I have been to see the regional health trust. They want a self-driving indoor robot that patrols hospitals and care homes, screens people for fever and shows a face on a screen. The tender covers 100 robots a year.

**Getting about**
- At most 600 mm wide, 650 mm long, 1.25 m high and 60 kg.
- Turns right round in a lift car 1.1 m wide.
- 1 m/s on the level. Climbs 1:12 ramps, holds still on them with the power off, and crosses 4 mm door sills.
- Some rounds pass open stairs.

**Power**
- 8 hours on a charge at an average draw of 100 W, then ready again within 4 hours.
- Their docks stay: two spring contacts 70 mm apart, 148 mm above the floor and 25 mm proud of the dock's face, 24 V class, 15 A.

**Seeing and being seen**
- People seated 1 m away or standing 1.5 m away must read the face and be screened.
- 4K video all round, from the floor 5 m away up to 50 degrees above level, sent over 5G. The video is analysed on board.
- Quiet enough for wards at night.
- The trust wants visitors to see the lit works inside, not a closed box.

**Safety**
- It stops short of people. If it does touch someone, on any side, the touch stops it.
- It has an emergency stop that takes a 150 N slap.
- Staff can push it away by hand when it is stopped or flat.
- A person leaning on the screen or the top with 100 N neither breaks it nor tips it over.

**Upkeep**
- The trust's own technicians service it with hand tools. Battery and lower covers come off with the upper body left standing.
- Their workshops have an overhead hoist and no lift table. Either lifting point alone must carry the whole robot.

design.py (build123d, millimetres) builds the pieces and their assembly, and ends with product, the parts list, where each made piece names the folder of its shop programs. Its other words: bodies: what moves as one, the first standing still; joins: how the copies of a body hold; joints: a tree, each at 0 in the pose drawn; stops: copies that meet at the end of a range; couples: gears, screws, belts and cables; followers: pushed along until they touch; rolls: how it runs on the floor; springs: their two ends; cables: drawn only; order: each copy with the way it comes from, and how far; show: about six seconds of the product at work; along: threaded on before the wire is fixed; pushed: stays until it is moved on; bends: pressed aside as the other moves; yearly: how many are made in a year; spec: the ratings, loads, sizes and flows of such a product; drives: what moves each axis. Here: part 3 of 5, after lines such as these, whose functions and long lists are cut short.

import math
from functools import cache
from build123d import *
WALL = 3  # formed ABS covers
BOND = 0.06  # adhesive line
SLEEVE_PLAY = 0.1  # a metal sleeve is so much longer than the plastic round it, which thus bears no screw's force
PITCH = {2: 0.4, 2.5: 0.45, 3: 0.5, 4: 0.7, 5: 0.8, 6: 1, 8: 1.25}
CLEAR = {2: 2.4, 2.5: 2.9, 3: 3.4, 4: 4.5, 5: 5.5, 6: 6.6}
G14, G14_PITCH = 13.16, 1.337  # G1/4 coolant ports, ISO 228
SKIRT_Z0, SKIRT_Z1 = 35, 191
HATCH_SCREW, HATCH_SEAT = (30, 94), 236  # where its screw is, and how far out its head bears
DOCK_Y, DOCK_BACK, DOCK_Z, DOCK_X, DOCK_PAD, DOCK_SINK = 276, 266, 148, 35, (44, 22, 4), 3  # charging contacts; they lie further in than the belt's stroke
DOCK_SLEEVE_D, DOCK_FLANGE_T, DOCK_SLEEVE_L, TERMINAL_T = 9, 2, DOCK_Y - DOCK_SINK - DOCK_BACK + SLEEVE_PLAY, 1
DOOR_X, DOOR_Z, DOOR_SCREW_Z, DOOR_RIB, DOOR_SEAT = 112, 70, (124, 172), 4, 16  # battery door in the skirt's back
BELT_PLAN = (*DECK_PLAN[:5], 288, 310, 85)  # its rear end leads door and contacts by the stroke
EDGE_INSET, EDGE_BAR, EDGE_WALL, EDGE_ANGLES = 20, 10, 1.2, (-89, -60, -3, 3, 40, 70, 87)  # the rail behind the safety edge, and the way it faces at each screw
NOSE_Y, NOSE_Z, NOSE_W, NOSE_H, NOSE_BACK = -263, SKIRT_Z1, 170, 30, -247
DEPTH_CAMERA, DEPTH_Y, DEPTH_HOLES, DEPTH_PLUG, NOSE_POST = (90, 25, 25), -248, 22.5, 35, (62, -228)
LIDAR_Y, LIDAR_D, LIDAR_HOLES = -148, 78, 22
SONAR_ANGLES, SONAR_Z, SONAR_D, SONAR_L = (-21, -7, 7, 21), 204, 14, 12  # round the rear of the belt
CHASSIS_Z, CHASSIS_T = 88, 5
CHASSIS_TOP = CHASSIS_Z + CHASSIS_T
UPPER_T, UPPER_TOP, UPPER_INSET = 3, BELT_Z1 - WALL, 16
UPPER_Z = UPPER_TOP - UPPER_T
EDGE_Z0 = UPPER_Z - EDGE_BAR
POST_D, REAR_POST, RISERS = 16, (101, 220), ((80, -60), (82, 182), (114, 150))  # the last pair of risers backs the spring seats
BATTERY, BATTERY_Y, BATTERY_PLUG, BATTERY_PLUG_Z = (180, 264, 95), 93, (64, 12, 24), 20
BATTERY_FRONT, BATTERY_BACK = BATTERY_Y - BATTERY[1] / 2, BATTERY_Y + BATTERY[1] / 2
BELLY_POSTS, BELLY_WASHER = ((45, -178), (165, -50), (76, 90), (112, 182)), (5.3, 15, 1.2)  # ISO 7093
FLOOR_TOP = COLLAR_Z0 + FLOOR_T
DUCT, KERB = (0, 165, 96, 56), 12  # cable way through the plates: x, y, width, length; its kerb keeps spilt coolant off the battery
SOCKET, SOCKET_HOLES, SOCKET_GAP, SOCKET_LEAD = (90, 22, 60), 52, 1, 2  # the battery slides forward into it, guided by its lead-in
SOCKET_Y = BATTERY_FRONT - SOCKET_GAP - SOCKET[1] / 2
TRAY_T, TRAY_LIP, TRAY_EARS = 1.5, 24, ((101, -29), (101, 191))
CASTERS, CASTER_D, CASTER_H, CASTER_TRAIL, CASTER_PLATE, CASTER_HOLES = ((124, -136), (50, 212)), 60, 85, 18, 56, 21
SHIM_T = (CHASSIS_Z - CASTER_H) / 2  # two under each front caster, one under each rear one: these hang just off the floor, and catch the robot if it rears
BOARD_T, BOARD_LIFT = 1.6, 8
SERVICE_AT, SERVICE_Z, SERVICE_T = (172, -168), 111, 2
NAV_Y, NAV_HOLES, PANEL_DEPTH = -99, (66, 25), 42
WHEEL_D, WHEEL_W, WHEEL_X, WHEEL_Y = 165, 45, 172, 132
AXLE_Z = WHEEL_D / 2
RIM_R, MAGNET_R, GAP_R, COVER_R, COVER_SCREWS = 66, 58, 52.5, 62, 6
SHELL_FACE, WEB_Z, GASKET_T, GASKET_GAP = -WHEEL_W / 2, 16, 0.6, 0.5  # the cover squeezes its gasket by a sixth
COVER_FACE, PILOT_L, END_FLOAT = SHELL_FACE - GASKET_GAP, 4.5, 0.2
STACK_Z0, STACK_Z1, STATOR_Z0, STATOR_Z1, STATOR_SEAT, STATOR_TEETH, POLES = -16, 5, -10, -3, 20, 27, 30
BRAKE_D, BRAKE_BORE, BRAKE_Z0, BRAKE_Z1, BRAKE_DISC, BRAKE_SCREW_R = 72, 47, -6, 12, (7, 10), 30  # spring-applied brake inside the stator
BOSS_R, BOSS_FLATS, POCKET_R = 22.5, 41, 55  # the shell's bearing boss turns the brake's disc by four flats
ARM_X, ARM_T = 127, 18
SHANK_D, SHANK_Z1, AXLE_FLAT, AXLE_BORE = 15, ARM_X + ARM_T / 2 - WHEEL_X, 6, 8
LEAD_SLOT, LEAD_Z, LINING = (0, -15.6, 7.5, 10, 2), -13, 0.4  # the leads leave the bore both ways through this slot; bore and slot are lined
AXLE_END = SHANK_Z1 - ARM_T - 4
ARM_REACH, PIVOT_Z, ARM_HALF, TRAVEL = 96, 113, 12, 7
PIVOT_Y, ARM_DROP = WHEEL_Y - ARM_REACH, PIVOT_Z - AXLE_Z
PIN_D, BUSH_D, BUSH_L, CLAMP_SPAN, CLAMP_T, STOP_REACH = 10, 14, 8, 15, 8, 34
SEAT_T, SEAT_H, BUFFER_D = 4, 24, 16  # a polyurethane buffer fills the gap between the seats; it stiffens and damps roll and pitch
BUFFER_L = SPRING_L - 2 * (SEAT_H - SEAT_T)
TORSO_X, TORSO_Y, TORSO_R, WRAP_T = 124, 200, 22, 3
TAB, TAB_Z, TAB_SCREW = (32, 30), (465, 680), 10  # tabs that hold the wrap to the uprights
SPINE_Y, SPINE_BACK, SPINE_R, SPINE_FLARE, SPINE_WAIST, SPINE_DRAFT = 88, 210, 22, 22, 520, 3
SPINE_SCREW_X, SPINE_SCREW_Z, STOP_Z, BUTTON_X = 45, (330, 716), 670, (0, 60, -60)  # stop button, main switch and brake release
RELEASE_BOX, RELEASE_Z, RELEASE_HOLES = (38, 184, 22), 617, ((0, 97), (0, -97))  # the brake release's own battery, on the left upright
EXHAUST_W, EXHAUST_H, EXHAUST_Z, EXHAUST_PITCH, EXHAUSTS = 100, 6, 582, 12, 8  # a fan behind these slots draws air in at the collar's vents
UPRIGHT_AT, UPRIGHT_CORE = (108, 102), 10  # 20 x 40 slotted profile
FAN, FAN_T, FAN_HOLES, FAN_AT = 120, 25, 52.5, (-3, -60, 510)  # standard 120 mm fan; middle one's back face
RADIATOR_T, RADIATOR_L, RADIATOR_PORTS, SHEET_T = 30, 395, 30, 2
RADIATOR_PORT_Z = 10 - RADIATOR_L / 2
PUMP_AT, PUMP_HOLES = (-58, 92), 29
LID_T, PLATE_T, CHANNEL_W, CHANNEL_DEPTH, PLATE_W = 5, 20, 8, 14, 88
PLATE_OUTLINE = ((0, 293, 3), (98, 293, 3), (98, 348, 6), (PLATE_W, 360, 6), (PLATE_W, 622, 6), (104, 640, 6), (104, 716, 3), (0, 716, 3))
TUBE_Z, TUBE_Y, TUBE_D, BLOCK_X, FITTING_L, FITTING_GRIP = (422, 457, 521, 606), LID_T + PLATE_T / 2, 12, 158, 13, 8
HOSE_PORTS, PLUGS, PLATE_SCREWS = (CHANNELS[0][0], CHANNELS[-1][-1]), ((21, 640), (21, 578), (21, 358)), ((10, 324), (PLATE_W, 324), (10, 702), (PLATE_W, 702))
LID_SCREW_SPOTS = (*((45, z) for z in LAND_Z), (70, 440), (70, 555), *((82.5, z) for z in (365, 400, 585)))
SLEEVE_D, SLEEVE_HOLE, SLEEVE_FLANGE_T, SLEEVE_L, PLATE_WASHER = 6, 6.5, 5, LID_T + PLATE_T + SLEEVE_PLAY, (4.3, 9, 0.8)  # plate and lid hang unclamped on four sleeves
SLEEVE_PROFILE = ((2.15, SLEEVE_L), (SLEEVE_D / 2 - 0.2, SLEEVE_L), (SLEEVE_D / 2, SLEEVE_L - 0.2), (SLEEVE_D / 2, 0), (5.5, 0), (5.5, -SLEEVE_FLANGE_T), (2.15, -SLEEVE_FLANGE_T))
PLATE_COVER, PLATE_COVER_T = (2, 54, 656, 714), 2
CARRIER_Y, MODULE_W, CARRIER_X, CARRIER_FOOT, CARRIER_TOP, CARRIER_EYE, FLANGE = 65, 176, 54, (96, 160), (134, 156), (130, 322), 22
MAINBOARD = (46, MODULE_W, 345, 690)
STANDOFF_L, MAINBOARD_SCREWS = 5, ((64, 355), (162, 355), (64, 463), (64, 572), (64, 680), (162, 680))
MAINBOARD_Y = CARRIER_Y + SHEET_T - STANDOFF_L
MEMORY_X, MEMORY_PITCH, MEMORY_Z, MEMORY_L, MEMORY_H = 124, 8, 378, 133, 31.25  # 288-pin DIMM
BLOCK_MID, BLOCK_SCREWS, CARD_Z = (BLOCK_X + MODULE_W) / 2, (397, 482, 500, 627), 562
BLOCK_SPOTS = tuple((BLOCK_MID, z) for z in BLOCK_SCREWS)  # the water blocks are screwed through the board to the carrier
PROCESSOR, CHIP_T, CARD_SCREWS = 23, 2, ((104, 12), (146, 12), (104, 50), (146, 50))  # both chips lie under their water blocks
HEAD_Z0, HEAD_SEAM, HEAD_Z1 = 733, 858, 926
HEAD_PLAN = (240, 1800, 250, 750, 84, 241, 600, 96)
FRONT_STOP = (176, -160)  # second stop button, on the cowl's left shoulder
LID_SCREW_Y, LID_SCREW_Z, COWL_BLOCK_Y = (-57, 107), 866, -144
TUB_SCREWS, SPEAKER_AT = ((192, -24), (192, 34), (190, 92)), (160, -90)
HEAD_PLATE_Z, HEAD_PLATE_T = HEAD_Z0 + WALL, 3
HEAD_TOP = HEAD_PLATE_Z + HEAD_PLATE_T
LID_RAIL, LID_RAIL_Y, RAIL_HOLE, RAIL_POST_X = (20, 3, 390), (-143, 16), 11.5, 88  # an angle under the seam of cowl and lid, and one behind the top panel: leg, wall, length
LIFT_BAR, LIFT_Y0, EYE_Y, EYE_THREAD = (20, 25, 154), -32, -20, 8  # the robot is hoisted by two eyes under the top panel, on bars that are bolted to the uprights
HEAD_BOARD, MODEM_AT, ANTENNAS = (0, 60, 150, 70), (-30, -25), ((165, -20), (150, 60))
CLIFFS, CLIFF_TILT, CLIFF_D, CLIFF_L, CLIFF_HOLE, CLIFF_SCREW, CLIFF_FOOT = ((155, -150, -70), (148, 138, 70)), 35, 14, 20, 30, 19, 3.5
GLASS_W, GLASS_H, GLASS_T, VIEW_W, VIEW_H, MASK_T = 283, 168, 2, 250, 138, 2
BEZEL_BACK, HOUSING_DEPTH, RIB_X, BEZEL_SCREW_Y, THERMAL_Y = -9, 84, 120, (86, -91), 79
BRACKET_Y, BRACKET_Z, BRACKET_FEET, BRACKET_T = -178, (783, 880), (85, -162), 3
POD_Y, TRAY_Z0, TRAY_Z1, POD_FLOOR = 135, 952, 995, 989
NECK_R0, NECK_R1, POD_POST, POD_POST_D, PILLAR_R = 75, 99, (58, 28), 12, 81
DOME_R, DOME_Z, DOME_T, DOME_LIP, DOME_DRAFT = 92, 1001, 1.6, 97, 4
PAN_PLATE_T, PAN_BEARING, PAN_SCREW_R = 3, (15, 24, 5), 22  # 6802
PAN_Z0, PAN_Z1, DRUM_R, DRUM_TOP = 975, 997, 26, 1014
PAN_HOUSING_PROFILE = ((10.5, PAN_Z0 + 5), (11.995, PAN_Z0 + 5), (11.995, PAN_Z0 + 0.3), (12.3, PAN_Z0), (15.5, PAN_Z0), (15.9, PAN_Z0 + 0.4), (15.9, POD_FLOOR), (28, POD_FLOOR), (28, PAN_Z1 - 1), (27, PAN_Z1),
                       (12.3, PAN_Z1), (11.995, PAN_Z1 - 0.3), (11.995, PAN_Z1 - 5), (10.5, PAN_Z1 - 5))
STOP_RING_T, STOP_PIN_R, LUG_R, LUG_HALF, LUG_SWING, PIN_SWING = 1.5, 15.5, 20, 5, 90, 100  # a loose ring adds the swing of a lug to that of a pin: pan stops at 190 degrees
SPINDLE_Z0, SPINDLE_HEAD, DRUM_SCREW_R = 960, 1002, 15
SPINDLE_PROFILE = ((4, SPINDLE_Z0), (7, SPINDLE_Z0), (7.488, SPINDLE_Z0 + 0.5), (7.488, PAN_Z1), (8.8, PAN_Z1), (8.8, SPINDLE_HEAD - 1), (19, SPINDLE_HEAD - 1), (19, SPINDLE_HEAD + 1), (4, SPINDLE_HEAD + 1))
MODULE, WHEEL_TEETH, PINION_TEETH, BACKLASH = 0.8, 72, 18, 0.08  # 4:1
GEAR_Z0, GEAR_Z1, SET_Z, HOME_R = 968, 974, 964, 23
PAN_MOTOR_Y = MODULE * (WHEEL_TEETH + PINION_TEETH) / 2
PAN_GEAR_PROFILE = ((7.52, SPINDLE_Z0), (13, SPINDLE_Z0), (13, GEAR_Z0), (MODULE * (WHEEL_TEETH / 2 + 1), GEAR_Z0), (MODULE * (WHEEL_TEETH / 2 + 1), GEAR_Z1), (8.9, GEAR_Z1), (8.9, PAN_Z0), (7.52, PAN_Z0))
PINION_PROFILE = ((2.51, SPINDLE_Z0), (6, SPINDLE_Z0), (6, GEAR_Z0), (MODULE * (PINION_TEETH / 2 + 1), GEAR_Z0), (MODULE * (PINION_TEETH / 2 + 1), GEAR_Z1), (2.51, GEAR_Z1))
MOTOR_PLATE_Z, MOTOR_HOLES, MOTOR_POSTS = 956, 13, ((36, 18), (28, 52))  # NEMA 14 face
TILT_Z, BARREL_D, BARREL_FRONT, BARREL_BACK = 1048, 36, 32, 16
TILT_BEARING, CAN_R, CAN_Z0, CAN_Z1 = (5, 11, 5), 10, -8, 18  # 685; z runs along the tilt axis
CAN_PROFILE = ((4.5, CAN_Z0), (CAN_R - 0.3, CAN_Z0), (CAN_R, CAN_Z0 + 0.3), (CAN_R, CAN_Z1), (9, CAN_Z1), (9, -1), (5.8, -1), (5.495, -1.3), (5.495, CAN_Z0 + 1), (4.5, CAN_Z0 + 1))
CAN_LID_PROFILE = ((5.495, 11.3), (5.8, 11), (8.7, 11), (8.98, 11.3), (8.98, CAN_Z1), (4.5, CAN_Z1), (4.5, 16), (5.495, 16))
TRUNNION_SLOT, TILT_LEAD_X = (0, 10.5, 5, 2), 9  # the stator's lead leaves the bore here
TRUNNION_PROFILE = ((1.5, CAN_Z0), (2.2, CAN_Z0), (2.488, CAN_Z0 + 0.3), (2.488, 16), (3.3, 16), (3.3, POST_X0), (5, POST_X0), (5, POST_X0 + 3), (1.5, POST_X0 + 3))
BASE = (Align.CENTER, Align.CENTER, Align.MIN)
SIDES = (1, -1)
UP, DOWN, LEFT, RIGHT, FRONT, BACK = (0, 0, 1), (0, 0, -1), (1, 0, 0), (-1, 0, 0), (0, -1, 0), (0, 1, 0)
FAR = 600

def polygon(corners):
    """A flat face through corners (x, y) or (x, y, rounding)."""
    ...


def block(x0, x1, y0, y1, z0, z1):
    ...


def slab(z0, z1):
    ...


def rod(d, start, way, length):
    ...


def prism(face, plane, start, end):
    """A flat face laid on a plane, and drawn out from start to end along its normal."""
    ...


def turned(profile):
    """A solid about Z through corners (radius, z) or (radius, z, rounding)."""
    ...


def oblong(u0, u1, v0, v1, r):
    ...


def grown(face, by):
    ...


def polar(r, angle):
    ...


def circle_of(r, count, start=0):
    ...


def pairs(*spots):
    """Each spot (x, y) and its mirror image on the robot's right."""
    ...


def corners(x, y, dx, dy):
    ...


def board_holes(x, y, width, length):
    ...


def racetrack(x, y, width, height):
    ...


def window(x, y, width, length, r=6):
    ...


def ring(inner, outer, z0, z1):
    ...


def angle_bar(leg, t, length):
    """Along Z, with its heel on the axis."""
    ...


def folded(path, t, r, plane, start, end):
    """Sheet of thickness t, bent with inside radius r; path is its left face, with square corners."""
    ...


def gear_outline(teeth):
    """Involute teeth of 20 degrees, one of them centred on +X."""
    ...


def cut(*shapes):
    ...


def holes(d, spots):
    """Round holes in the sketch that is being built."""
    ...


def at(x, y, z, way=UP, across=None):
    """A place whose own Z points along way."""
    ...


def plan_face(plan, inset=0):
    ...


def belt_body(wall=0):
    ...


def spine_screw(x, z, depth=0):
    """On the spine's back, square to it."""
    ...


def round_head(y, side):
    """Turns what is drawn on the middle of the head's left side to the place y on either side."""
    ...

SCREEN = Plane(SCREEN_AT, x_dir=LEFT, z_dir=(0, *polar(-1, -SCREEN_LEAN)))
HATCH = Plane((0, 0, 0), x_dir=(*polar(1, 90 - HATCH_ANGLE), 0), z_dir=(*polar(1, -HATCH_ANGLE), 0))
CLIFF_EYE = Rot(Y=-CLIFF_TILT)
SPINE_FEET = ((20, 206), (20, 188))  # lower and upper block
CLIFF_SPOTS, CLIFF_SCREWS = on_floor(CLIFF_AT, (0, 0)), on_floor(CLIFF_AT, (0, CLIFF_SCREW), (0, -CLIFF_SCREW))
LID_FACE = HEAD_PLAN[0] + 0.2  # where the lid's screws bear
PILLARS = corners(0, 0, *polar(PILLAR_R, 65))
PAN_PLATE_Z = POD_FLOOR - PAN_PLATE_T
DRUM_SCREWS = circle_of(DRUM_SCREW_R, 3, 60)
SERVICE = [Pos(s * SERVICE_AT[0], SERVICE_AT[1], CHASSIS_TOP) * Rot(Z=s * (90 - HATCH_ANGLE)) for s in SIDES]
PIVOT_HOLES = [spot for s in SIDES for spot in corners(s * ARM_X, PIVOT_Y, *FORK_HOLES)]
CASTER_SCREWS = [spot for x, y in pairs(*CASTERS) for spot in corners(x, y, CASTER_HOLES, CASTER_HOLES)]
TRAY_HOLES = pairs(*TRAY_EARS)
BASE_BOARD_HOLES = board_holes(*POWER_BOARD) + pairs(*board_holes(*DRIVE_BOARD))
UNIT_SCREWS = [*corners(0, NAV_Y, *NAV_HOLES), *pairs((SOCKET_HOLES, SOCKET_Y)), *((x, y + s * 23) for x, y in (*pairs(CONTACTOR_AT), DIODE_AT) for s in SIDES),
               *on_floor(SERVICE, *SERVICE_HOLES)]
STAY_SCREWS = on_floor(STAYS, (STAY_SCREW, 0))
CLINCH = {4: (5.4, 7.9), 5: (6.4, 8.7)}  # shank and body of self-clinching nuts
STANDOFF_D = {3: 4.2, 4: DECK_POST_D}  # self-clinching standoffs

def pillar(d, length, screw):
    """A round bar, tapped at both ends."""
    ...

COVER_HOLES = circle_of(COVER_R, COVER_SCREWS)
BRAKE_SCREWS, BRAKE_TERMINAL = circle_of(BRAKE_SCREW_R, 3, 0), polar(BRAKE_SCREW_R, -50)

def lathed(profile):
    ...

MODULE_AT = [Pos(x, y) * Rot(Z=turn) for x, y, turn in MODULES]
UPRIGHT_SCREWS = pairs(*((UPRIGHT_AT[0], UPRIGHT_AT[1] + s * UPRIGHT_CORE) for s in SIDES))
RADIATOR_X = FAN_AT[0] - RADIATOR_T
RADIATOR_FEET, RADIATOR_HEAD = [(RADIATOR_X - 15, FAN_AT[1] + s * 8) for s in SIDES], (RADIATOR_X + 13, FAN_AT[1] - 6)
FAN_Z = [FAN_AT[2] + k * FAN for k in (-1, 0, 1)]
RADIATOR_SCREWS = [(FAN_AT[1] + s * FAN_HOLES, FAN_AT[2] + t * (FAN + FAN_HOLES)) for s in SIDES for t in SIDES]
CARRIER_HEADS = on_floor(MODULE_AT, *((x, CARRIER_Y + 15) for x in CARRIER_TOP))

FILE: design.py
@cache
def make_coolant_lid():
    with BuildPart() as part:
        with BuildSketch():
            add(polygon(PLATE_OUTLINE))
            holes(SLEEVE_HOLE, PLATE_SCREWS)
            holes(CLEAR[3], LID_SCREW_SPOTS)
            holes(G14, PLUGS)
        extrude(amount=LID_T)
    return part.part


@cache
def make_plate_cover():
    """Hides the plate's top corner, over the reservoir."""
    with BuildPart() as part:
        with BuildSketch():
            add(oblong(*PLATE_COVER, 3))
            holes(PLATE_WASHER[1] + 1, PLATE_SCREWS)
        extrude(amount=PLATE_COVER_T)
    return part.part


@cache
def make_plate_sleeve():
    return lathed(SLEEVE_PROFILE)


TUBE_L = BLOCK_X - PLATE_W - 2 * (FITTING_L - FITTING_GRIP) - 1


@cache
def make_coolant_tube():
    return lathed([(TUBE_D / 2 - 1, 0), (TUBE_D / 2, 0), (TUBE_D / 2, TUBE_L), (TUBE_D / 2 - 1, TUBE_L)])


@cache
def make_radiator_stand():
    """Stands behind the radiator, between floor plate and head plate."""
    x, y, t, z0, z1, top = RADIATOR_X, FAN_AT[1], SHEET_T, FLOOR_TOP, HEAD_PLATE_Z, FAN_AT[2] + RADIATOR_L / 2
    outline = [(y - 16, z0), (y + 16, z0), (y + 16, 331, 3), (y + 60, 331, 3), (y + 60, top, 3), (y + 16, top, 3), (y + 16, z1), (y - 16, z1), (y - 16, top, 3), (y - 60, top, 3), (y - 60, 331, 3), (y - 16, 331, 3)]
    with BuildPart() as part:
        add(folded([(x + FLANGE, z1 - t), (x, z1 - t), (x, z0), (x - FLANGE, z0)], t, t, Plane.XZ, -FAR, FAR))
        add(prism(polygon(outline), Plane.YZ, -FAR, FAR), mode=Mode.INTERSECT)
        cut(*(rod(104, (x, y, z), RIGHT, t) for z in FAN_Z), *(rod(CLEAR[3], (x, *spot), RIGHT, t) for spot in RADIATOR_SCREWS), *(rod(CLEAR[4], (*spot, z0), UP, t) for spot in RADIATOR_FEET))
        cut(rod(CLINCH[4][0], (*RADIATOR_HEAD, z1), DOWN, t), *(rod(26, (x, y + s * RADIATOR_PORTS, FAN_AT[2] + RADIATOR_PORT_Z), RIGHT, t) for s in SIDES))  # room for a spanner round each barb
    return part.part


# ---------------------------------------------------------------- head frame

POD_POSTS = corners(0, POD_Y, *POD_POST)
RAIL_POSTS, RAIL_TOP = pairs(*((RAIL_POST_X, y + RAIL_HOLE) for y in LID_RAIL_Y)), HEAD_Z1 - WALL
RAIL_POST_L = RAIL_TOP - LID_RAIL[1] - HEAD_TOP
MODEM_SCREWS = [(MODEM_AT[0] + s * 56, MODEM_AT[1]) for s in SIDES]
HEAD_DUCT, HEAD_WINDOW = (DUCT[0], DUCT[1] - 10, 80, 40), (-40, -100, 90, 26)

@cache
def make_head_plate():
    with BuildPart() as part:
        with BuildSketch():
            add(plan_face(HEAD_PLAN, 41))
            add([window(*HEAD_DUCT), window(*HEAD_WINDOW)], mode=Mode.SUBTRACT)
            holes(CLEAR[6], UPRIGHT_SCREWS)
            holes(CLEAR[5], POD_POSTS)
            holes(CLEAR[4], [*CARRIER_HEADS, RADIATOR_HEAD, *pairs(SPINE_FEET[1]), *RAIL_POSTS])
            holes(CLINCH[4][0], pairs(*TUB_SCREWS))
            holes(36, pairs(SPEAKER_AT))
            holes(CLIFF_HOLE, CLIFF_SPOTS)
            for d, spots in HEAD_TAPS.items():
                holes(d, spots)
        extrude(amount=HEAD_PLATE_T)
    return part.part


BRACKET_SCREWS = pairs(BRACKET_FEET, (30, BRACKET_FEET[1]))
HEAD_TAPS = {3: board_holes(*HEAD_BOARD) + MODEM_SCREWS + BRACKET_SCREWS + CLIFF_SCREWS}


RAIL_SINKS = [(RAIL_HOLE, 0, LID_RAIL[2] / 2 + s * RAIL_POST_X) for s in SIDES]


@cache
def make_lid_rail():
    """Cowl and lid lie on its face y = 0."""
    with BuildPart() as part:
        add(angle_bar(*LID_RAIL))
        with Locations(*(at(*spot, FRONT) for spot in RAIL_SINKS)):
            CounterSinkHole(CLEAR[4] / 2, 4.5, LID_RAIL[1], counter_sink_angle=90)
    return part.part


@cache
def make_rail_post():
    return pillar(POD_POST_D, RAIL_POST_L, 4)


LIFT_HOLES = [(0, LIFT_BAR[1] / 2, y - LIFT_Y0) for y in (EYE_Y, *(UPRIGHT_AT[1] + s * UPRIGHT_CORE for s in SIDES))]


@cache
def make_lifting_bar():
    """Along Z from its front end; the eye and the upright's two screws come from +Y."""
    with BuildPart() as part:
        Box(*LIFT_BAR, align=BASE)
        cut(*(rod(d, spot, FRONT, LIFT_BAR[1]) for d, spot in zip((EYE_THREAD, CLEAR[6], CLEAR[6]), LIFT_HOLES)))
    return part.part


@cache
def make_screen_bracket():
    t, top = BRACKET_T, BRACKET_Z[1] + 10
    with BuildPart() as part:
        add(folded([(BRACKET_Y + 24, HEAD_TOP), (BRACKET_Y, HEAD_TOP), (BRACKET_Y, top)], t, t, Plane.YZ, -RIB_X - 10, RIB_X + 10))
        cut(prism(window(0, 832, 180, 80, 10), Plane.XZ, 0, FAR), *(rod(CLEAR[4], (s * RIB_X, BRACKET_Y, z), BACK, t) for s in SIDES for z in BRACKET_Z))
        cut(*(rod(CLEAR[3], (*spot, HEAD_TOP), UP, t) for spot in BRACKET_SCREWS))
    return part.part


@cache
def make_cliff_mount():
    """Covers a hole in the head's floor, and aims a range sensor through it toward +X."""
    with BuildPart() as part:
        Cylinder(CLIFF_SCREW + 4, CLIFF_FOOT, align=BASE)
        add(CLIFF_EYE * rod(CLIFF_D + 5, (0, 0, CLIFF_L), DOWN, 2 * CLIFF_L) & slab(0, FAR))
        cut(CLIFF_EYE * rod(CLIFF_D + 0.2, (0, 0, CLIFF_L), DOWN, 2 * CLIFF_L), *(rod(CLEAR[3], (0, s * CLIFF_SCREW, 0), UP, CLIFF_FOOT) for s in SIDES))
    return part.part


# ---------------------------------------------------------------- pan and tilt

PAN_SCREWS = circle_of(PAN_SCREW_R, 3, 90)
MOTOR_SCREWS = corners(0, PAN_MOTOR_Y, MOTOR_HOLES, MOTOR_HOLES)
HOME_SCREW = (0, -46)
PAN_TAPS = pairs(*MOTOR_POSTS) + [HOME_SCREW]


@cache
def make_pan_plate():
    with BuildPart() as part:
        with BuildSketch():
            Circle(DOME_R - 4)
            holes(32, [(0, 0)])
            holes(CLEAR[3], PILLARS + PAN_SCREWS)
            holes(3, PAN_TAPS)
        extrude(amount=PAN_PLATE_T)
    return part.part


@cache
def make_motor_plate():
    with BuildPart() as part:
        with BuildSketch():
            add(polygon([(42, 12, 3), (42, 26, 3), (32, 58, 3), (-32, 58, 3), (-42, 26, 3), (-42, 12, 3), (-22, 12, 3), (-16, 17, 3), (16, 17, 3), (22, 12, 3)]))
            holes(22.2, [(0, PAN_MOTOR_Y)])
            holes(CLEAR[3], MOTOR_SCREWS + pairs(*MOTOR_POSTS))
        extrude(amount=SHEET_T)
    return part.part


@cache
def make_pan_housing():
    with BuildPart() as part:
        add(turned(PAN_HOUSING_PROFILE))
        cut(*(rod(3, (*spot, POD_FLOOR), UP, 10) for spot in PAN_SCREWS), rod(2, (STOP_PIN_R, 0, POD_FLOOR + 1), UP, 10))
    return part.part


@cache
def make_stop_ring():
    """Lies on the housing, round the spindle. The drum's lug takes it along by its rim until the end of its slot meets the pin."""
    rim, slot = 180 - LUG_SWING - LUG_HALF, PIN_SWING - math.degrees(0.2 / STOP_PIN_R)
    with BuildPart() as part:
        with BuildSketch():
            Circle(DRUM_R - 3.8)
            add(polygon([(0, 0), *(polar(2 * DRUM_R, a) for a in (-rim, 0, rim))]), mode=Mode.INTERSECT)
            Circle(LUG_R - 0.5)
            holes(18, [(0, 0)])
            SlotArc(Edge.make_three_point_arc(*(polar(STOP_PIN_R, a) for a in (-slot, 0, slot))), 2.4, mode=Mode.SUBTRACT)
        extrude(amount=STOP_RING_T)
    return part.part


SPINDLE_FLAT = 7


@cache
def make_pan_spindle():
    with BuildPart() as part:
        add(turned(SPINDLE_PROFILE))
        cut(block(SPINDLE_FLAT, 10, -10, 10, SPINDLE_Z0, GEAR_Z0), *(rod(CLEAR[2], (*spot, PAN_Z1), UP, 10) for spot in DRUM_SCREWS))
    return part.part


def spur_gear(profile, teeth):
    """A turned blank with hobbed teeth, and a set screw on +X."""
    with BuildPart() as part:
        add(turned(profile))
        cut(slab(GEAR_Z0, GEAR_Z1).cut(prism(gear_outline(teeth), Plane.XY, GEAR_Z0, GEAR_Z1)), rod(3, (0, 0, SET_Z), LEFT, 20))
    return part.part


@cache
def make_pan_gear():
    with BuildPart() as part:
        add(spur_gear(PAN_GEAR_PROFILE, WHEEL_TEETH))
        cut(rod(3, (0, -HOME_R, GEAR_Z0), UP, 10))  # the home switch looks through this hole
    return part.part


@cache
def make_pan_pinion():
    return spur_gear(PINION_PROFILE, PINION_TEETH)


@cache
def make_tilt_can():
    return lathed(CAN_PROFILE)


@cache
def make_tilt_can_lid():
    return lathed(CAN_LID_PROFILE)


@cache
def make_trunnion():
    with BuildPart() as part:
        add(turned(TRUNNION_PROFILE))
        cut(prism(Pos(*TRUNNION_SLOT[:2]) * Rot(Z=90) * racetrack(0, 0, *TRUNNION_SLOT[2:]), Plane.XZ, -3, 0))
    return part.part


# ---------------------------------------------------------------- bought pieces, by their outsides

HEADS = {"ISO4762": {2: (3.8, 2), 3: (5.5, 3), 4: (7, 4), 5: (8.5, 5), 6: (10, 6)}, "ISO7380": {3: (5.7, 1.65), 4: (7.6, 2.2), 5: (9.5, 2.75), 6: (10.5, 3.3)}, "ISO10642": {3: (6.7, 1.86), 4: (8.96, 2.48)}}
STUD = {3: 3, 5: 5}  # length of a spacer's male end


def hexagon(across, z0, z1):
    return prism(polygon(circle_of(across / math.sqrt(3), 6)), Plane.XY, z0, z1)


def solid(*bodies, less=()):
    with BuildPart() as part:
        add(list(bodies))
        if less:
            cut(*less)
    return part.part


def thread(d, start, way, length, male=False, pitch=None):
    return {"male": male, "d": d, "pitch": pitch or PITCH[d], "from": list(start), "to": list(Vector(start) + Vector(way) * length)}


def bores(threads):
    return [rod(t["d"], t["from"], Vector(t["to"]) - Vector(t["from"]), math.dist(t["from"], t["to"])) for t in threads if not t["male"]]


@cache
def fastener(kind, d, length=0):
    r = d / 2
    if kind in HEADS:
        across, high = HEADS[kind][d]
        head = {"ISO4762": [(r, 0), (across / 2, 0), (across / 2, high), (0, high)], "ISO10642": [(r, -high), (across / 2, 0), (0, 0)],
                "ISO7380": [(r, 0), (across / 2, 0), (across / 2, 0.15 * high), (0.38 * across, 0.68 * high), (0.22 * across, high), (0, high)]}[kind]
        top = head[-1][1]
        return solid(turned([(0, -length), (r - 0.3, -length), (r, 0.3 - length), *head]), less=[hexagon((0.8 if kind == "ISO4762" else 0.62) * d, top - 0.55 * high, top)])
    if kind == "ISO4026":
        return solid(rod(d, (0, 0, 0), DOWN, length), less=[hexagon(r, -1.5, 0)])
    if kind == "ISO4032":
        return solid(hexagon(1.75 * d, 0, 0.8 * d), less=[rod(d, (0, 0, 0), UP, d)])
    if kind == "INSERT":
        return ring(r, r + 0.5, -length, 0)
    if kind == "CLINCH":
        return solid(ring(r, CLINCH[d][0] / 2, -0.9, 0), ring(r, CLINCH[d][1] / 2, 0, 2))
    if kind == "STANDOFF":
        return ring(r, STANDOFF_D[d] / 2, 0, length)
    stud = [rod(d, (0, 0, 0), DOWN, STUD[d])] if kind == "spacer" else []
    return solid(hexagon(d + 2.5, 0, length), *stud, less=bores(spacer_threads(kind, d, length)))


def spacer_threads(kind, d, length):
    return [thread(d, (0, 0, length), DOWN, min(3 * d, length - 2)), thread(d, (0, 0, 0), DOWN, STUD[d], True) if kind == "spacer" else thread(d, (0, 0, 0), UP, 3 * d)]


@cache
def bearing_ring(size, outer):
    bore, outside, width = size
    race = bore / 2 + 0.16 * (outside - bore)
    seat, edge = (outside / 2, -0.3) if outer else (bore / 2, 0.3)
    return turned([(race + 0.25 * outer, 0), (seat + edge, 0), (seat, 0.3), (seat, width - 0.3), (seat + edge, width), (race + 0.25 * outer, width)])


def tyre():
    return turned([(RIM_R + 0.05, SHELL_FACE), (AXLE_Z, SHELL_FACE, 11), (AXLE_Z, -SHELL_FACE, 11), (RIM_R + 0.05, -SHELL_FACE)])


def wheel_stator():
    """Laminated teeth with their coils, on a steel web and hub; the brake is screwed to the web."""
    bore, r = BRAKE_D / 2 + 0.5, STATOR_SEAT / 2
    tooth = block(bore + 3.5, GAP_R - 4, -4, 4, STACK_Z0 - 3.5, STACK_Z1 + 3.5).fuse(block(GAP_R - 4, GAP_R - 0.8, -4.8, 4.8, STACK_Z0, STACK_Z1))
    core = turned([(r, STATOR_Z0), (bore, STATOR_Z0), (bore, STACK_Z0), (bore + 4.5, STACK_Z0), (bore + 4.5, STACK_Z1), (bore, STACK_Z1), (bore, BRAKE_Z0), (16, BRAKE_Z0), (16, STATOR_Z1), (r, STATOR_Z1)])
    return solid(core, *(Rot(Z=k * 360 / STATOR_TEETH) * tooth for k in range(STATOR_TEETH)),
                 less=[rod(9, (*BRAKE_TERMINAL, BRAKE_Z0), DOWN, 4), *(rod(CLEAR[3], (*spot, BRAKE_Z0), DOWN, 4) for spot in BRAKE_SCREWS)])


BRAKE_THREADS = [thread(3, (*spot, BRAKE_Z0), UP, 8) for spot in BRAKE_SCREWS]


def brake_body():
    """Magnet, springs, armature and end plate as one, with the terminal of its coil."""
    return solid(ring(BRAKE_BORE / 2, BRAKE_D / 2, BRAKE_Z0, BRAKE_Z1), rod(8, (*BRAKE_TERMINAL, BRAKE_Z0), DOWN, 10), less=[ring(20, 32.5, BRAKE_DISC[0] - 0.1, BRAKE_DISC[1] + 0.1), *bores(BRAKE_THREADS)])


def brake_disc():
    bore = prism(window(0, 0, BOSS_FLATS + 0.1, BOSS_FLATS + 0.1, 0), Plane.XY, *BRAKE_DISC) & rod(2 * BOSS_R + 0.1, (0, 0, 0), UP, WEB_Z)
    return solid(ring(10, 32.4, *BRAKE_DISC), less=[bore])


def axle_liner():
    return ring(AXLE_BORE / 2 - LINING, AXLE_BORE / 2, AXLE_END - 1, LEAD_SLOT[1] - LEAD_SLOT[3] / 2)


def lead_grommet():
    slot = window(*LEAD_SLOT)
    return solid(prism(slot, Plane.XZ, AXLE_BORE / 2, 12), less=[prism(grown(slot, -LINING), Plane.XZ, 0, 12)])


def wheel_magnets():
    return solid(ring(MAGNET_R - 3, MAGNET_R - 0.03, STACK_Z0, STACK_Z1), *(Rot(Z=k * 360 / POLES) * block(GAP_R, MAGNET_R - 2.5, -5, 5, STACK_Z0, STACK_Z1) for k in range(POLES)))


def encoder_ring():
    return ring(20, 26, COVER_FACE + 1.5, COVER_FACE + 3.5)


def encoder_head():
    return block(-8, 8, -28, -19, COVER_FACE + 4.3, STATOR_Z0)


def bush():
    return turned([(PIN_D / 2 + 0.01, 1), (PIN_D / 2 + 0.01, -BUSH_L), (BUSH_D / 2 - 0.3, -BUSH_L), (BUSH_D / 2 + 0.02, 0.5 - BUSH_L), (BUSH_D / 2 + 0.02, 0), (9, 0), (9, 1)])


def e_clip():
    return solid(ring(4, 8, 0, 1), less=[block(0, 9, -3.5, 3.5, 0, 1)])


def bump_stop():
    return turned([(0, 0), (8, 0), (6.7, -3), (0, -3)])


def buffer():
    """Its stem is pushed into the upper spring seat; z = 0 is that seat's tip."""
    return turned([(0, 8), (4.5, 8), (5.02, 7), (5.02, 0), (BUFFER_D / 2, 0), (BUFFER_D / 2, -BUFFER_L, 1), (0, -BUFFER_L)])


CASTER_AXLE = (0, CASTER_TRAIL, CASTER_D / 2 - CASTER_H)


def caster_plate():
    return solid(prism(window(0, 0, CASTER_PLATE, CASTER_PLATE), Plane.XY, -4, 0), turned([(0, -4), (15, -4), (15, -7), (6, -7), (6, -14.2), (9, -14.2), (9, -17), (0, -17)]),
                 less=[rod(CLEAR[5], (*spot, 0), DOWN, 4) for spot in corners(0, 0, CASTER_HOLES, CASTER_HOLES)])


def caster_fork():
    _, y, z = CASTER_AXLE
    cheek = polygon([(-12, -8), (14, -8), (y + 9, z + 4, 6), (y + 6, z - 9, 6), (y - 8, z - 8, 6), (-12, -18)])
    return solid(rod(38, (0, 0, -7), DOWN, 7), *(prism(cheek, Plane.YZ, s * 12, s * 15) for s in SIDES), rod(8, (-15, y, z), LEFT, 30), less=[rod(12.1, (0, 0, 0), DOWN, 15)])


def caster_wheel():
    return turned([(4.03, -11.8), (9, -11.8), (9, -8), (20, -8), (20, -11), (CASTER_D / 2, -11, 6), (CASTER_D / 2, 11, 6), (20, 11), (20, 8), (9, 8), (9, 11.8), (4.03, 11.8)])


def battery_plug(by=0):
    width, deep, high = BATTERY_PLUG
    return block(-width / 2 - by, width / 2 + by, BATTERY_FRONT - deep - by, BATTERY_FRONT, BATTERY_PLUG_Z - by, BATTERY_PLUG_Z + high + by)


def battery():
    """With its plug in front and a grip behind."""
    pack = block(-BATTERY[0] / 2, BATTERY[0] / 2, BATTERY_FRONT, BATTERY_BACK, 0, BATTERY[2])
    top = DOOR_SCREW_Z[0] - DOOR_RIB / 2 - CHASSIS_TOP - TRAY_T - 0.5
    grip = prism(window(0, BATTERY_BACK, 110, 48), Plane.XY, top - 10, top).cut(prism(window(0, BATTERY_BACK, 90, 34), Plane.XY, 0, top))
    return solid(pack.fillet(5, pack.edges()), battery_plug(), grip)


def battery_socket():
    width, _, high = BATTERY_PLUG
    mouth = [Plane.XZ.offset(SOCKET_GAP - BATTERY_FRONT + deep) * window(0, TRAY_T + BATTERY_PLUG_Z + high / 2, width + 2 * by, high + 2 * by, 0) for deep, by in ((0, SOCKET_LEAD + 0.3), (2 * SOCKET_LEAD, 0.3))]
    return solid(Pos(0, SOCKET_Y) * flanged_box(*SOCKET, pairs((SOCKET_HOLES, 0)), 4), less=[Pos(0, 0, TRAY_T) * battery_plug(0.3), Solid.make_loft([face.outer_wire() for face in mouth])])


def inline_plug(size):
    """Both halves, latched, in a stick-on clip; the leads run along X."""
    length, width, high = size
    return solid(prism(window(0, 0, length, width, 1), Plane.XY, 0, high), less=[block(-0.3, 0.3, -width, width, high - 1, high)])


def edge_trim(opening, t, lip=1):
    """Lines a cable way in a plate whose top is z = 0."""
    face = window(*opening)
    return solid(prism(face, Plane.XY, -t, 0), prism(grown(face, 3), Plane.XY, 0, lip), less=[prism(grown(face, -1), Plane.XY, -t, lip)])


SLOT_NUT_THREAD = [thread(3, (0, 0, -0.7), DOWN, 4.5)]


def slot_nut():
    """For the upright's 6 mm slot; z = 0 is the upright's face."""
    half = [(2.8, -0.7), (2.8, -1.8), (5.5, -1.8), (5.5, -3), (3.2, -5.2)]
    return solid(prism(polygon(half + [(-u, v) for u, v in half[::-1]]), Plane.XZ, -5, 5), less=bores(SLOT_NUT_THREAD))


def washer(bore, outside, t):
    return ring(bore / 2, outside / 2, 0, t)


TERMINAL_END = (16, 0, 3)


def ring_terminal():
    """Its barrel points along +X."""
    return solid(rod(10, (0, 0, 0), UP, TERMINAL_T), block(0, 12, -2.5, 2.5, 0, TERMINAL_T), rod(5.6, TERMINAL_END, RIGHT, 8), less=[rod(4.3, (0, 0, 0), UP, TERMINAL_T)])


EYE_THREADS = [thread(EYE_THREAD, (0, 0, 0), DOWN, 13, True)]


def eye_bolt():
    """DIN 580; its ring lies across Y."""
    return solid(rod(EYE_THREAD, (0, 0, 0), DOWN, 13), turned([(0, 0), (10, 0), (10, 3), (7, 7), (0, 7)]), Pos(0, 0, 18.5) * Rot(X=90) * Solid.make_torus(14, 4))


def flanged_box(width, length, high, spots, screw, foot=2):
    """A unit in a case, on a foot that reaches its screws."""
    reach = [max(size / 2, *(abs(spot[k]) + 5 for spot in spots)) for k, size in enumerate((width, length))]
    return solid(prism(window(0, 0, width, length, 3), Plane.XY, 0, high), prism(window(0, 0, 2 * reach[0], 2 * reach[1], 3), Plane.XY, 0, foot), less=[rod(CLEAR[screw], (*spot, 0), UP, foot) for spot in spots])


def panel_unit(cap_d, cap_h):
    """For a 22 mm hole; the panel's face is z = 0."""
    return turned([(0, -PANEL_DEPTH), (11, -PANEL_DEPTH), (11, 0), (14, 0), (14, 3), (8, 3), (8, cap_h - 6), (cap_d / 2, cap_h - 6), (cap_d / 2, cap_h, 3), (0, cap_h)])


PANEL_THREAD, NUT_THREAD = [thread(22, (0, 0, 0), DOWN, 12, True, 1.5)], [thread(22, (0, 0, 0), DOWN, 4, False, 1.5)]


def panel_nut():
    return ring(11, 14, -4, 0)


LIDAR_THREADS = [thread(3, (*spot, 0), UP, 7) for spot in corners(0, 0, LIDAR_HOLES, LIDAR_HOLES)]


def lidar():
    return solid(turned([(0, 0), (LIDAR_D / 2, 0), (LIDAR_D / 2, 24, 3), (33, 24), (33, 28), (31, 28), (33, 52, 3), (0, 52)]), less=bores(LIDAR_THREADS))


DEPTH_THREADS = [thread(3, (s * DEPTH_HOLES, 0, -DEPTH_CAMERA[2]), UP, 5) for s in SIDES]


def depth_camera():
    width, high, deep = DEPTH_CAMERA
    return solid(prism(window(0, 0, width, high, 3), Plane.XY, -deep, 0), less=[*bores(DEPTH_THREADS), *(rod(8, (x, 0, 0), DOWN, 1) for x in (-30, -18, 8, 32))])


def cliff_sensor():
    return turned([(0, 0), (CLIFF_D / 2, 0), (CLIFF_D / 2, CLIFF_L), (CLIFF_D / 2 + 2, CLIFF_L), (CLIFF_D / 2 + 2, CLIFF_L + 4), (0, CLIFF_L + 4)])


def sonar():
    return turned([(0, -SONAR_L), (SONAR_D / 2, -SONAR_L), (SONAR_D / 2, 0), (SONAR_D / 2 + 1.5, 0), (SONAR_D / 2 + 1.5, 1), (0, 1)])


def impact_strip():
    """A soft, hollow safety edge all round, between the belt and the edge rails, to which it is taped."""
    def body(wall):
        return (belt_body(WALL + wall) & slab(EDGE_Z0 + 0.5 + wall, UPPER_Z - 0.5 - wall)).cut(prism(plan_face(BELT_PLAN, EDGE_INSET - wall), Plane.XY, 0, FAR))
    return body(0).cut(body(EDGE_WALL))


def led_strip(light):
    half, z0, z1, x = light
    lamps = [block(x, x + 1.4, y - 2.5, y + 2.5, (z0 + z1) / 2 - 2.5, (z0 + z1) / 2 + 2.5) for y in range(12 - half, half - 8, 20)]
    return solid(block(x - 1.6, x, -half - 3, half + 3, z0 - 1, z1 - 0.5), *lamps)


def fan_frame():
    spots = corners(0, 0, FAN_HOLES, FAN_HOLES)
    frame = prism(window(0, 0, FAN - 0.4, FAN - 0.4), Plane.XY, 0, FAN_T).cut(rod(FAN - 5, (0, 0, 0), UP, FAN_T), *(rod(4.3, (*spot, 0), UP, FAN_T) for spot in spots))
    return solid(frame, rod(40, (0, 0, 0), UP, 3), block(-59, 59, -2, 2, 0, 3), block(-2, 2, -59, 59, 0, 3), turned([(0, 3), (8, 3), (8, 4), (4, 4), (4, FAN_T - 2), (9, FAN_T - 2), (9, FAN_T), (0, FAN_T)]))


def fan_rotor():
    blade = Pos(37, 0, 13.5) * Rot(X=28) * prism(polygon([(-19, -9), (17, -17), (19, 0), (16, 17), (-19, 9)]), Plane.XY, -0.7, 0.7)
    blades = [Rot(Z=k * 40) * blade & rod(111, (0, 0, 4.5), UP, 19) for k in range(9)]
    return solid(turned([(4.05, 4), (21, 4), (21, FAN_T - 1, 3), (10, FAN_T - 1), (10, FAN_T - 2.2), (4.05, FAN_T - 2.2)]), ring(53.5, 56.5, 19, FAN_T - 0.5), *blades)


def g14(start, way, length=6, male=False):
    return thread(G14, start, way, length, male, G14_PITCH)


BLEED_AT = (-RADIATOR_T / 2, RADIATOR_PORTS, RADIATOR_L / 2)
RADIATOR_THREADS = [*(thread(3, (0, s * FAN_HOLES, k * FAN + t * FAN_HOLES), RIGHT, 7) for k in (-1, 0, 1) for s in SIDES for t in SIDES),
                    *(thread(3, (-RADIATOR_T, s * FAN_HOLES, t * (FAN + FAN_HOLES)), LEFT, 7) for s in SIDES for t in SIDES),
                    *(g14((-RADIATOR_T, s * RADIATOR_PORTS, RADIATOR_PORT_Z), LEFT) for s in SIDES), g14(BLEED_AT, DOWN)]


def radiator():
    """Two tanks and a two-pass core with air ways between its tubes; the upper tank has a bleed port."""
    half = RADIATOR_L / 2
    air = [block(-RADIATOR_T, 0, y - 3, y + 3, -168, 168) for y in (-42, -20, -10, 0, 10, 20, 42)]
    water = [*(rod(8, (-RADIATOR_T / 2, s * RADIATOR_PORTS, RADIATOR_PORT_Z - 5.5), UP, RADIATOR_L - 12) for s in SIDES), rod(7, (-RADIATOR_T / 2, -RADIATOR_PORTS, half - 13), BACK, 2 * RADIATOR_PORTS)]
    ports = [rod(7, BLEED_AT, DOWN, 9), *(rod(7, (-RADIATOR_T, s * RADIATOR_PORTS, RADIATOR_PORT_Z), LEFT, 15) for s in SIDES)]
    return solid(block(-RADIATOR_T, 0, -FAN / 2, FAN / 2, -half, half), less=[*air, *water, *ports, *bores(RADIATOR_THREADS)])


PUMP_PORTS = ((-14, 35), (14, 70))  # outlet and inlet: x, z
PUMP_PLUGS = (((0, 0, 204), UP), ((0, 24, 16), BACK))  # fill port in the cap, drain port at the foot
PUMP_THREADS = [*(g14((x, -24, z), BACK) for x, z in PUMP_PORTS), *(g14(spot, -Vector(way)) for spot, way in PUMP_PLUGS)]


def pump():
    spots = corners(0, 0, PUMP_HOLES, PUMP_HOLES)
    return solid(prism(window(0, 0, 70, 70), Plane.XY, 0, 4), block(-24, 24, -24, 24, 0, 84), rod(50, (0, 0, 84), UP, 110), rod(54, (0, 0, 194), UP, 10),
                 less=[rod(42, (0, 0, 8), UP, 184), *bores(PUMP_THREADS), *(rod(9, spot, -Vector(way), 14) for spot, way in PUMP_PLUGS),
                       *(rod(9, (x, -24, z), BACK, 16) for x, z in PUMP_PORTS), *(rod(CLEAR[4], (*spot, 0), UP, 4) for spot in spots)])


FITTING_THREAD = [g14((0, 0, 0), DOWN, 4.5, True)]


def tube_fitting():
    return turned([(4.5, -4.5), (G14 / 2, -4.5), (G14 / 2, 0), (9, 0), (9, FITTING_L - 1), (8, FITTING_L), (TUBE_D / 2, FITTING_L), (TUBE_D / 2, FITTING_L - FITTING_GRIP), (4.5, FITTING_L - FITTING_GRIP)])


def hose_barb():
    return turned([(3, -4.5), (G14 / 2, -4.5), (G14 / 2, 0), (8.5, 0), (8.5, 4), (4, 4), (4, 14), (3, 14)])


def stop_plug():
    return solid(turned([(0, -4.5), (G14 / 2, -4.5), (G14 / 2, 0), (11, 0), (11, 3.5, 1.5), (0, 3.5)]), less=[hexagon(6, 1, 4)])


BOARD_FACE = MAINBOARD_Y - BOARD_T
PROCESSOR_Z = sum(TUBE_Z[:2]) / 2
MEMORY_AT = [MEMORY_X + k * MEMORY_PITCH for k in range(4)]


def processor(by, y0, y1):
    return block(MODULE_W - PROCESSOR - 2 * by, MODULE_W, y0, y1, PROCESSOR_Z - PROCESSOR / 2 - by, PROCESSOR_Z + PROCESSOR / 2 + by)


def mainboard():
    x0, x1, z0, z1 = MAINBOARD
    y = BOARD_FACE
    sockets = [block(x - 3, x + 3, y - 5, y, MEMORY_Z - 4, MEMORY_Z + MEMORY_L + 3).cut(block(x - 0.63, x + 0.63, y - 5, y - 2, MEMORY_Z, MEMORY_Z + MEMORY_L)) for x in MEMORY_AT]
    chips = [processor(0, y - CHIP_T, y), block(82, 112, y - 14, y, 650, 672), block(118, 156, y - 12, y, 652, 672), block(96, 146, y - 10, y, 350, 362), *(rod(7, (x, y, z), FRONT, 9) for x in (100, 110) for z in (395, 440, 480, 492))]
    slot = block(PLATE_W + 4, BLOCK_X - 1, y - 5, y, CARD_Z - 4, CARD_Z + 4).cut(block(PLATE_W + 6, BLOCK_X - 3, y - 5, y - 2, CARD_Z - 0.78, CARD_Z + 0.78))
    return solid(block(x0, x1, y, MAINBOARD_Y, z0, z1), slot, *sockets, *chips, less=[rod(CLEAR[3], (x, y, z), BACK, 2) for x, z in MAINBOARD_SCREWS + BLOCK_SPOTS])


def memory():
    return solid(block(-0.65, 0.65, -5.5, -2, 0, MEMORY_L), block(-2.8, 2.8, -2 - MEMORY_H, -5.5, 0, MEMORY_L))


def block_threads(ports):
    return [g14((BLOCK_X, TUBE_Y, z), LEFT) for z in ports]


def water_block(ports, ears, more, less):
    """A terminal with two ports; its ears are screwed through the mainboard to the carrier."""
    y = BOARD_FACE
    return solid(block(BLOCK_X, MODULE_W, LID_T, y, ports[0] - 12, ports[1] + 12), block(BLOCK_MID - 6, BLOCK_MID + 6, y - 4, y, ears[0] - 5, ears[1] + 5), *more,
                 less=[*less, *(rod(9, (BLOCK_X, TUBE_Y, z), LEFT, 14) for z in ports), *bores(block_threads(ports)), *(rod(CLEAR[3], (BLOCK_MID, y, z), FRONT, 4) for z in ears)])


def waterway(y0, y1, z0, z1):
    return block(BLOCK_MID - 2, BLOCK_MID + 6, y0, y1, z0, z1)


def processor_block():
    """Its copper foot lies on the processor."""
    y = BOARD_FACE
    return water_block(TUBE_Z[:2], BLOCK_SCREWS[:2], [processor(0.5, y - 10, y - CHIP_T)], [processor(1, y - CHIP_T, y), waterway(TUBE_Y - 4, y - 5, TUBE_Z[0] - 4, TUBE_Z[1] + 4)])


CARD_TOP = CARD_Z + 0.8 + CHIP_T
CARD_THREADS = [thread(3, (*spot, CARD_Z + 0.8), UP, 7) for spot in CARD_SCREWS]

def card_block():
    """Its cold plate lies on the card's chip, and the coolant runs through it and back."""
    z0, z1, ways = CARD_TOP + 3, CARD_TOP + 10, (22, 40)
    plate = [block(PLATE_W + 3, BLOCK_X, LID_T + 2, BOARD_FACE - 6, CARD_TOP, CARD_Z + 16), *(rod(7, (*spot, CARD_Z + 0.8), UP, CHIP_T) for spot in CARD_SCREWS)]
    water = [waterway(TUBE_Y - 4, ways[0] + 4, TUBE_Z[2] - 4, z1), *(block(110, BLOCK_MID, y - 4, y + 4, z0, z1) for y in ways), block(110, 118, *ways, z0, z1),
             waterway(ways[1] - 4, ways[1] + 4, z0, TUBE_Z[3]), waterway(TUBE_Y - 4, ways[1] + 4, TUBE_Z[3] - 4, TUBE_Z[3] + 4)]
    return water_block(TUBE_Z[2:], BLOCK_SCREWS[2:], plate, [*water, *bores(CARD_THREADS)])


def video_card():
    """Board, back plate and chip."""
    x0, x1, y = PLATE_W + 3, BLOCK_X - 1, BOARD_FACE - 5
    return solid(block(x0, x1, LID_T + 2, y, CARD_Z - 6, CARD_Z + 0.8), block(x0 + 3, x1 - 2, y, y + 3, CARD_Z - 0.8, CARD_Z + 0.8), block(112, 138, 18, 44, CARD_Z, CARD_TOP),
                 less=[rod(CLEAR[3], (*spot, CARD_Z + 1), DOWN, 8) for spot in CARD_SCREWS])


def heat_sink():
    outline = polygon([(112, 584), (156, 584), (156, 642), (130, 642), (120, 622), (112, 622)])
    return solid(prism(outline, Plane.XZ, -BOARD_FACE, -30), less=[block(x, x + 2, 30, 36, 580, 650) for x in (134, 140, 146)])


def backlight():
    return block(2, PLATE_W - 2, LID_T + PLATE_T, LID_T + PLATE_T + 3, 332, 660)


def display():
    return solid(block(-131, 131, -78, 74.5, -MASK_T - 5, -MASK_T), block(-60, 60, -70, -10, -MASK_T - 13, -MASK_T - 5))


def thermal_imager():
    return solid(rod(7, (0, THERMAL_Y, -MASK_T), DOWN, 8), block(-6.4, 6.4, THERMAL_Y - 7, THERMAL_Y + 4.5, -MASK_T - 15, -MASK_T - 8))


def speaker():
    return turned([(0, 4), (17, 0.5), (17, 0), (22, 0), (22, 3), (12, 12), (12, 20), (0, 20)])


def antenna():
    return solid(rod(24, (0, 0, 0), UP, 6), block(-3, 3, -9, 9, 6, 105))


MOTOR_THREADS = [thread(3, (*spot, 0), DOWN, 4.5) for spot in corners(0, 0, MOTOR_HOLES, MOTOR_HOLES)]


def pan_stator():
    return solid(prism(window(0, 0, 35, 35, 4), Plane.XY, -20, 0), rod(22, (0, 0, 0), UP, 2), less=[*bores(MOTOR_THREADS), rod(5.06, (0, 0, 2), DOWN, 20), rod(16.4, (0, 0, -4), DOWN, 12)])


def pan_rotor():
    return solid(rod(5, (0, 0, -18), UP, 37), rod(16, (0, 0, -4.1), DOWN, 11.8), less=[block(2, 3, -3, 3, 3, 20)])


def home_switch():
    return solid(block(-3, 3, -38, 3 - HOME_R, GEAR_Z0 - 6, PAN_PLATE_Z), block(-4, 4, HOME_SCREW[1] - 4, -38, PAN_PLATE_Z - 3, PAN_PLATE_Z),
                 less=[block(-4, 4, -32, 0, GEAR_Z0 - 1.5, GEAR_Z1 + 1.5), rod(CLEAR[3], (*HOME_SCREW, PAN_PLATE_Z), DOWN, 3)])


def tilt_stator():
    """With the terminal for its lead on +Y."""
    return solid(ring(2.5, 3.3, CAN_Z0 + 6, 8), *(Rot(Z=10 + k * 40) * block(3, 7.1, -1, 1, 0, 8) for k in range(9)), block(-1, 1, 5.4, 7, 8, 10))


def camera():
    return turned([(0, -12), (10, -12), (10, -4), (12, -4), (12, 7.6), (6, 8.4), (0, 8.6)])


# ---------------------------------------------------------------- where things stand

HERE = Location()
HALF_TURN = [Rot(Z=0), Rot(Z=180)]
POD = Pos(0, POD_Y)
TILT = at(0, POD_Y, TILT_Z, LEFT, BACK)
LENS = at(0, POD_Y - BARREL_FRONT + 8, TILT_Z, FRONT, LEFT)
HUBS = [at(s * WHEEL_X, WHEEL_Y, AXLE_Z, (s, 0, 0), (0, s, 0)) for s in SIDES]
ARMS = [at(s * ARM_X, PIVOT_Y, PIVOT_Z, LEFT, BACK) for s in SIDES]
CASTER_AT = [Pos(*spot, z) for caster, z in zip(CASTERS, (CASTER_H, CASTER_H + SHIM_T)) for spot in pairs(caster)]
FAN_PLACES = [*(at(FAN_AT[0], FAN_AT[1], z, LEFT, BACK) for z in FAN_Z), at(0, SPINE_BACK - WALL, EXHAUST_Z, FRONT, LEFT)]
DEPTH_AT = at(0, DEPTH_Y, NOSE_Z, FRONT, LEFT)
DOCK_PLUG, SPINE_PLUG = at(0, 240, UPPER_Z, DOWN, LEFT), at(UPRIGHT_AT[0] - 10, UPRIGHT_AT[1], 400, RIGHT, UP)
SKIRT_PLUGS = [at(s * 186, -100, CHASSIS_Z, DOWN, BACK) for s in SIDES]  # a finger reaches them through the hatches
DOCK_SLEEVES = [at(s * DOCK_X, DOCK_BACK - SLEEVE_PLAY, DOCK_Z, BACK) for s in SIDES]
TERMINALS = [at(s * DOCK_X, DOCK_BACK - SLEEVE_PLAY - DOCK_FLANGE_T, DOCK_Z, FRONT, UP) for s in SIDES]
DOCK_WASHER = (4.3, 9, 1)  # DIN 6796, drawn pressed flat
RELEASE_AT = at(UPRIGHT_AT[0] - 10, UPRIGHT_AT[1] + UPRIGHT_CORE, RELEASE_Z, RIGHT, FRONT)
RADIATOR = Pos(*FAN_AT)
PUMP = Pos(*PUMP_AT, FLOOR_TOP)
PLATE = at(0, LID_T, 0, FRONT, LEFT)
HATCH_HEAD = HATCH.from_local_coords((*HATCH_SCREW, HATCH_SEAT))
HATCH_SCREWS = [at(s * HATCH_HEAD.X, HATCH_HEAD.Y, HATCH_HEAD.Z, (s * HATCH.z_dir.X, HATCH.z_dir.Y, 0)) for s in SIDES]
SEAM_BLOCKS = [round_head(y, s) for y in (*LID_SCREW_Y, COWL_BLOCK_Y) for s in SIDES]
PANEL_UNITS = [place * at(0, -SERVICE_T, SERVICE_Z - CHASSIS_TOP + 2, FRONT) for place in SERVICE] + [at(x, SPINE_BACK, STOP_Z, BACK) for x in BUTTON_X] + [at(*FRONT_STOP, HEAD_Z1)]
BOARD_Z = CHASSIS_TOP + BOARD_LIFT


def on(z, spots, way=UP):
    return [at(*spot, z, way) for spot in spots]


def within(parents, *places):
    return [parent * place for parent in parents for place in places]


def facing(y, spots, way=FRONT):
    """Places (x, z) in both computer modules."""
    return within(MODULE_AT, *(at(x, y, z, way) for x, z in spots))


def sunk(places, depth):
    return [place * Pos(0, 0, -depth) for place in places]


SPINE_SCREWS = [spine_screw(s * SPINE_SCREW_X, z, -BOND / 2) for z in SPINE_SCREW_Z for s in SIDES]
LID_SCREWS = within(SEAM_BLOCKS[:4], at(LID_FACE, 0, LID_SCREW_Z, LEFT))
BEZEL_SCREWS = [SCREEN.location * at(s * RIB_X, v, BEZEL_BACK - 4, DOWN) for s in SIDES for v in BEZEL_SCREW_Y]
SCREEN_SCREWS = [at(s * RIB_X, BRACKET_Y + BRACKET_T, z, BACK) for s in SIDES for z in BRACKET_Z]
TABS = [at(s * (TORSO_X - 2 * WRAP_T), UPRIGHT_AT[1] - UPRIGHT_CORE - TAB_SCREW, z, (s, 0, 0), BACK) for s in SIDES for z in TAB_Z]

# name: kind, thread, length, places
FASTENERS = {
    "Cover screw": ("ISO7380", 4, 12, within(HUBS, *on(COVER_FACE - 4, COVER_HOLES, DOWN))),
    "Clamp screw": ("ISO4762", 6, 20, within(ARMS, *(at(ARM_REACH + s * CLAMP_SPAN, -ARM_DROP - AXLE_FLAT - CLAMP_T, 0, FRONT) for s in SIDES))),
    "Lower seat screw": ("ISO4762", 5, 16, on(PIVOT_Z + ARM_HALF + 6, pairs((ARM_X, WHEEL_Y)))),
    "Upper seat screw": ("ISO4762", 5, 12, on(UPPER_Z - 6, pairs((ARM_X, WHEEL_Y)), DOWN)),
    "Seat nut": ("CLINCH", 5, 0, on(UPPER_TOP, pairs((ARM_X, WHEEL_Y)))),
    "Fork screw": ("ISO4762", 5, 12, on(CHASSIS_Z, PIVOT_HOLES, DOWN)),
    "Shim screw": ("ISO7380", 5, 12, on(CASTER_H - 4, CASTER_SCREWS[:8], DOWN)),
    "Caster screw": ("ISO7380", 5, 10, on(CASTER_H + SHIM_T - 4, CASTER_SCREWS[8:], DOWN)),
    "Brake screw": ("ISO7380", 3, 10, within(HUBS, *on(STATOR_Z0, BRAKE_SCREWS, DOWN))),
    "Dock stud": ("ISO10642", 4, 20, [at(s * DOCK_X, DOCK_Y - DOCK_SINK + DOCK_PAD[2], DOCK_Z, BACK) for s in SIDES]),
    "Dock nut": ("ISO4032", 4, 0, sunk(TERMINALS, -TERMINAL_T - DOCK_WASHER[2])),
    "Stay insert": ("INSERT", 4, 6, on(UPPER_Z, STAY_SCREWS)),
    "Stay screw": ("ISO7380", 4, 10, on(UPPER_TOP, STAY_SCREWS)),
    "Tray screw": ("ISO7380", 4, 6, on(CHASSIS_TOP + TRAY_T, TRAY_HOLES)),
    "Chassis screw": ("ISO7380", 4, 6, on(CHASSIS_TOP + 2, UNIT_SCREWS)),
    "Door screw": ("ISO4762", 5, 20, [at(x, y + DOOR_SEAT, z, BACK) for x, y in pairs(REAR_POST) for z in DOOR_SCREW_Z]),
    "Tab screw": ("ISO10642", 3, 8, within(TABS, Pos(TAB_SCREW, 0, WRAP_T))),
    "Release box screw": ("ISO7380", 3, 6, within([RELEASE_AT], *on(2, RELEASE_HOLES))),
    "Stand nut": ("CLINCH", 4, 0, on(HEAD_PLATE_Z - SHEET_T, [RADIATOR_HEAD], DOWN)),
    "Board spacer": ("spacer", 3, BOARD_LIFT, on(CHASSIS_TOP, BASE_BOARD_HOLES)),
    "Board screw": ("ISO7380", 3, 6, on(BOARD_Z + BOARD_T, BASE_BOARD_HOLES)),
    "Belly spacer": ("spacer", 5, CHASSIS_Z - SKIRT_Z0 - WALL, on(CHASSIS_Z, pairs(*BELLY_POSTS), DOWN)),
    "Belly screw": ("ISO7380", 5, 12, on(SKIRT_Z0 - BELLY_WASHER[2], pairs(*BELLY_POSTS), DOWN)),
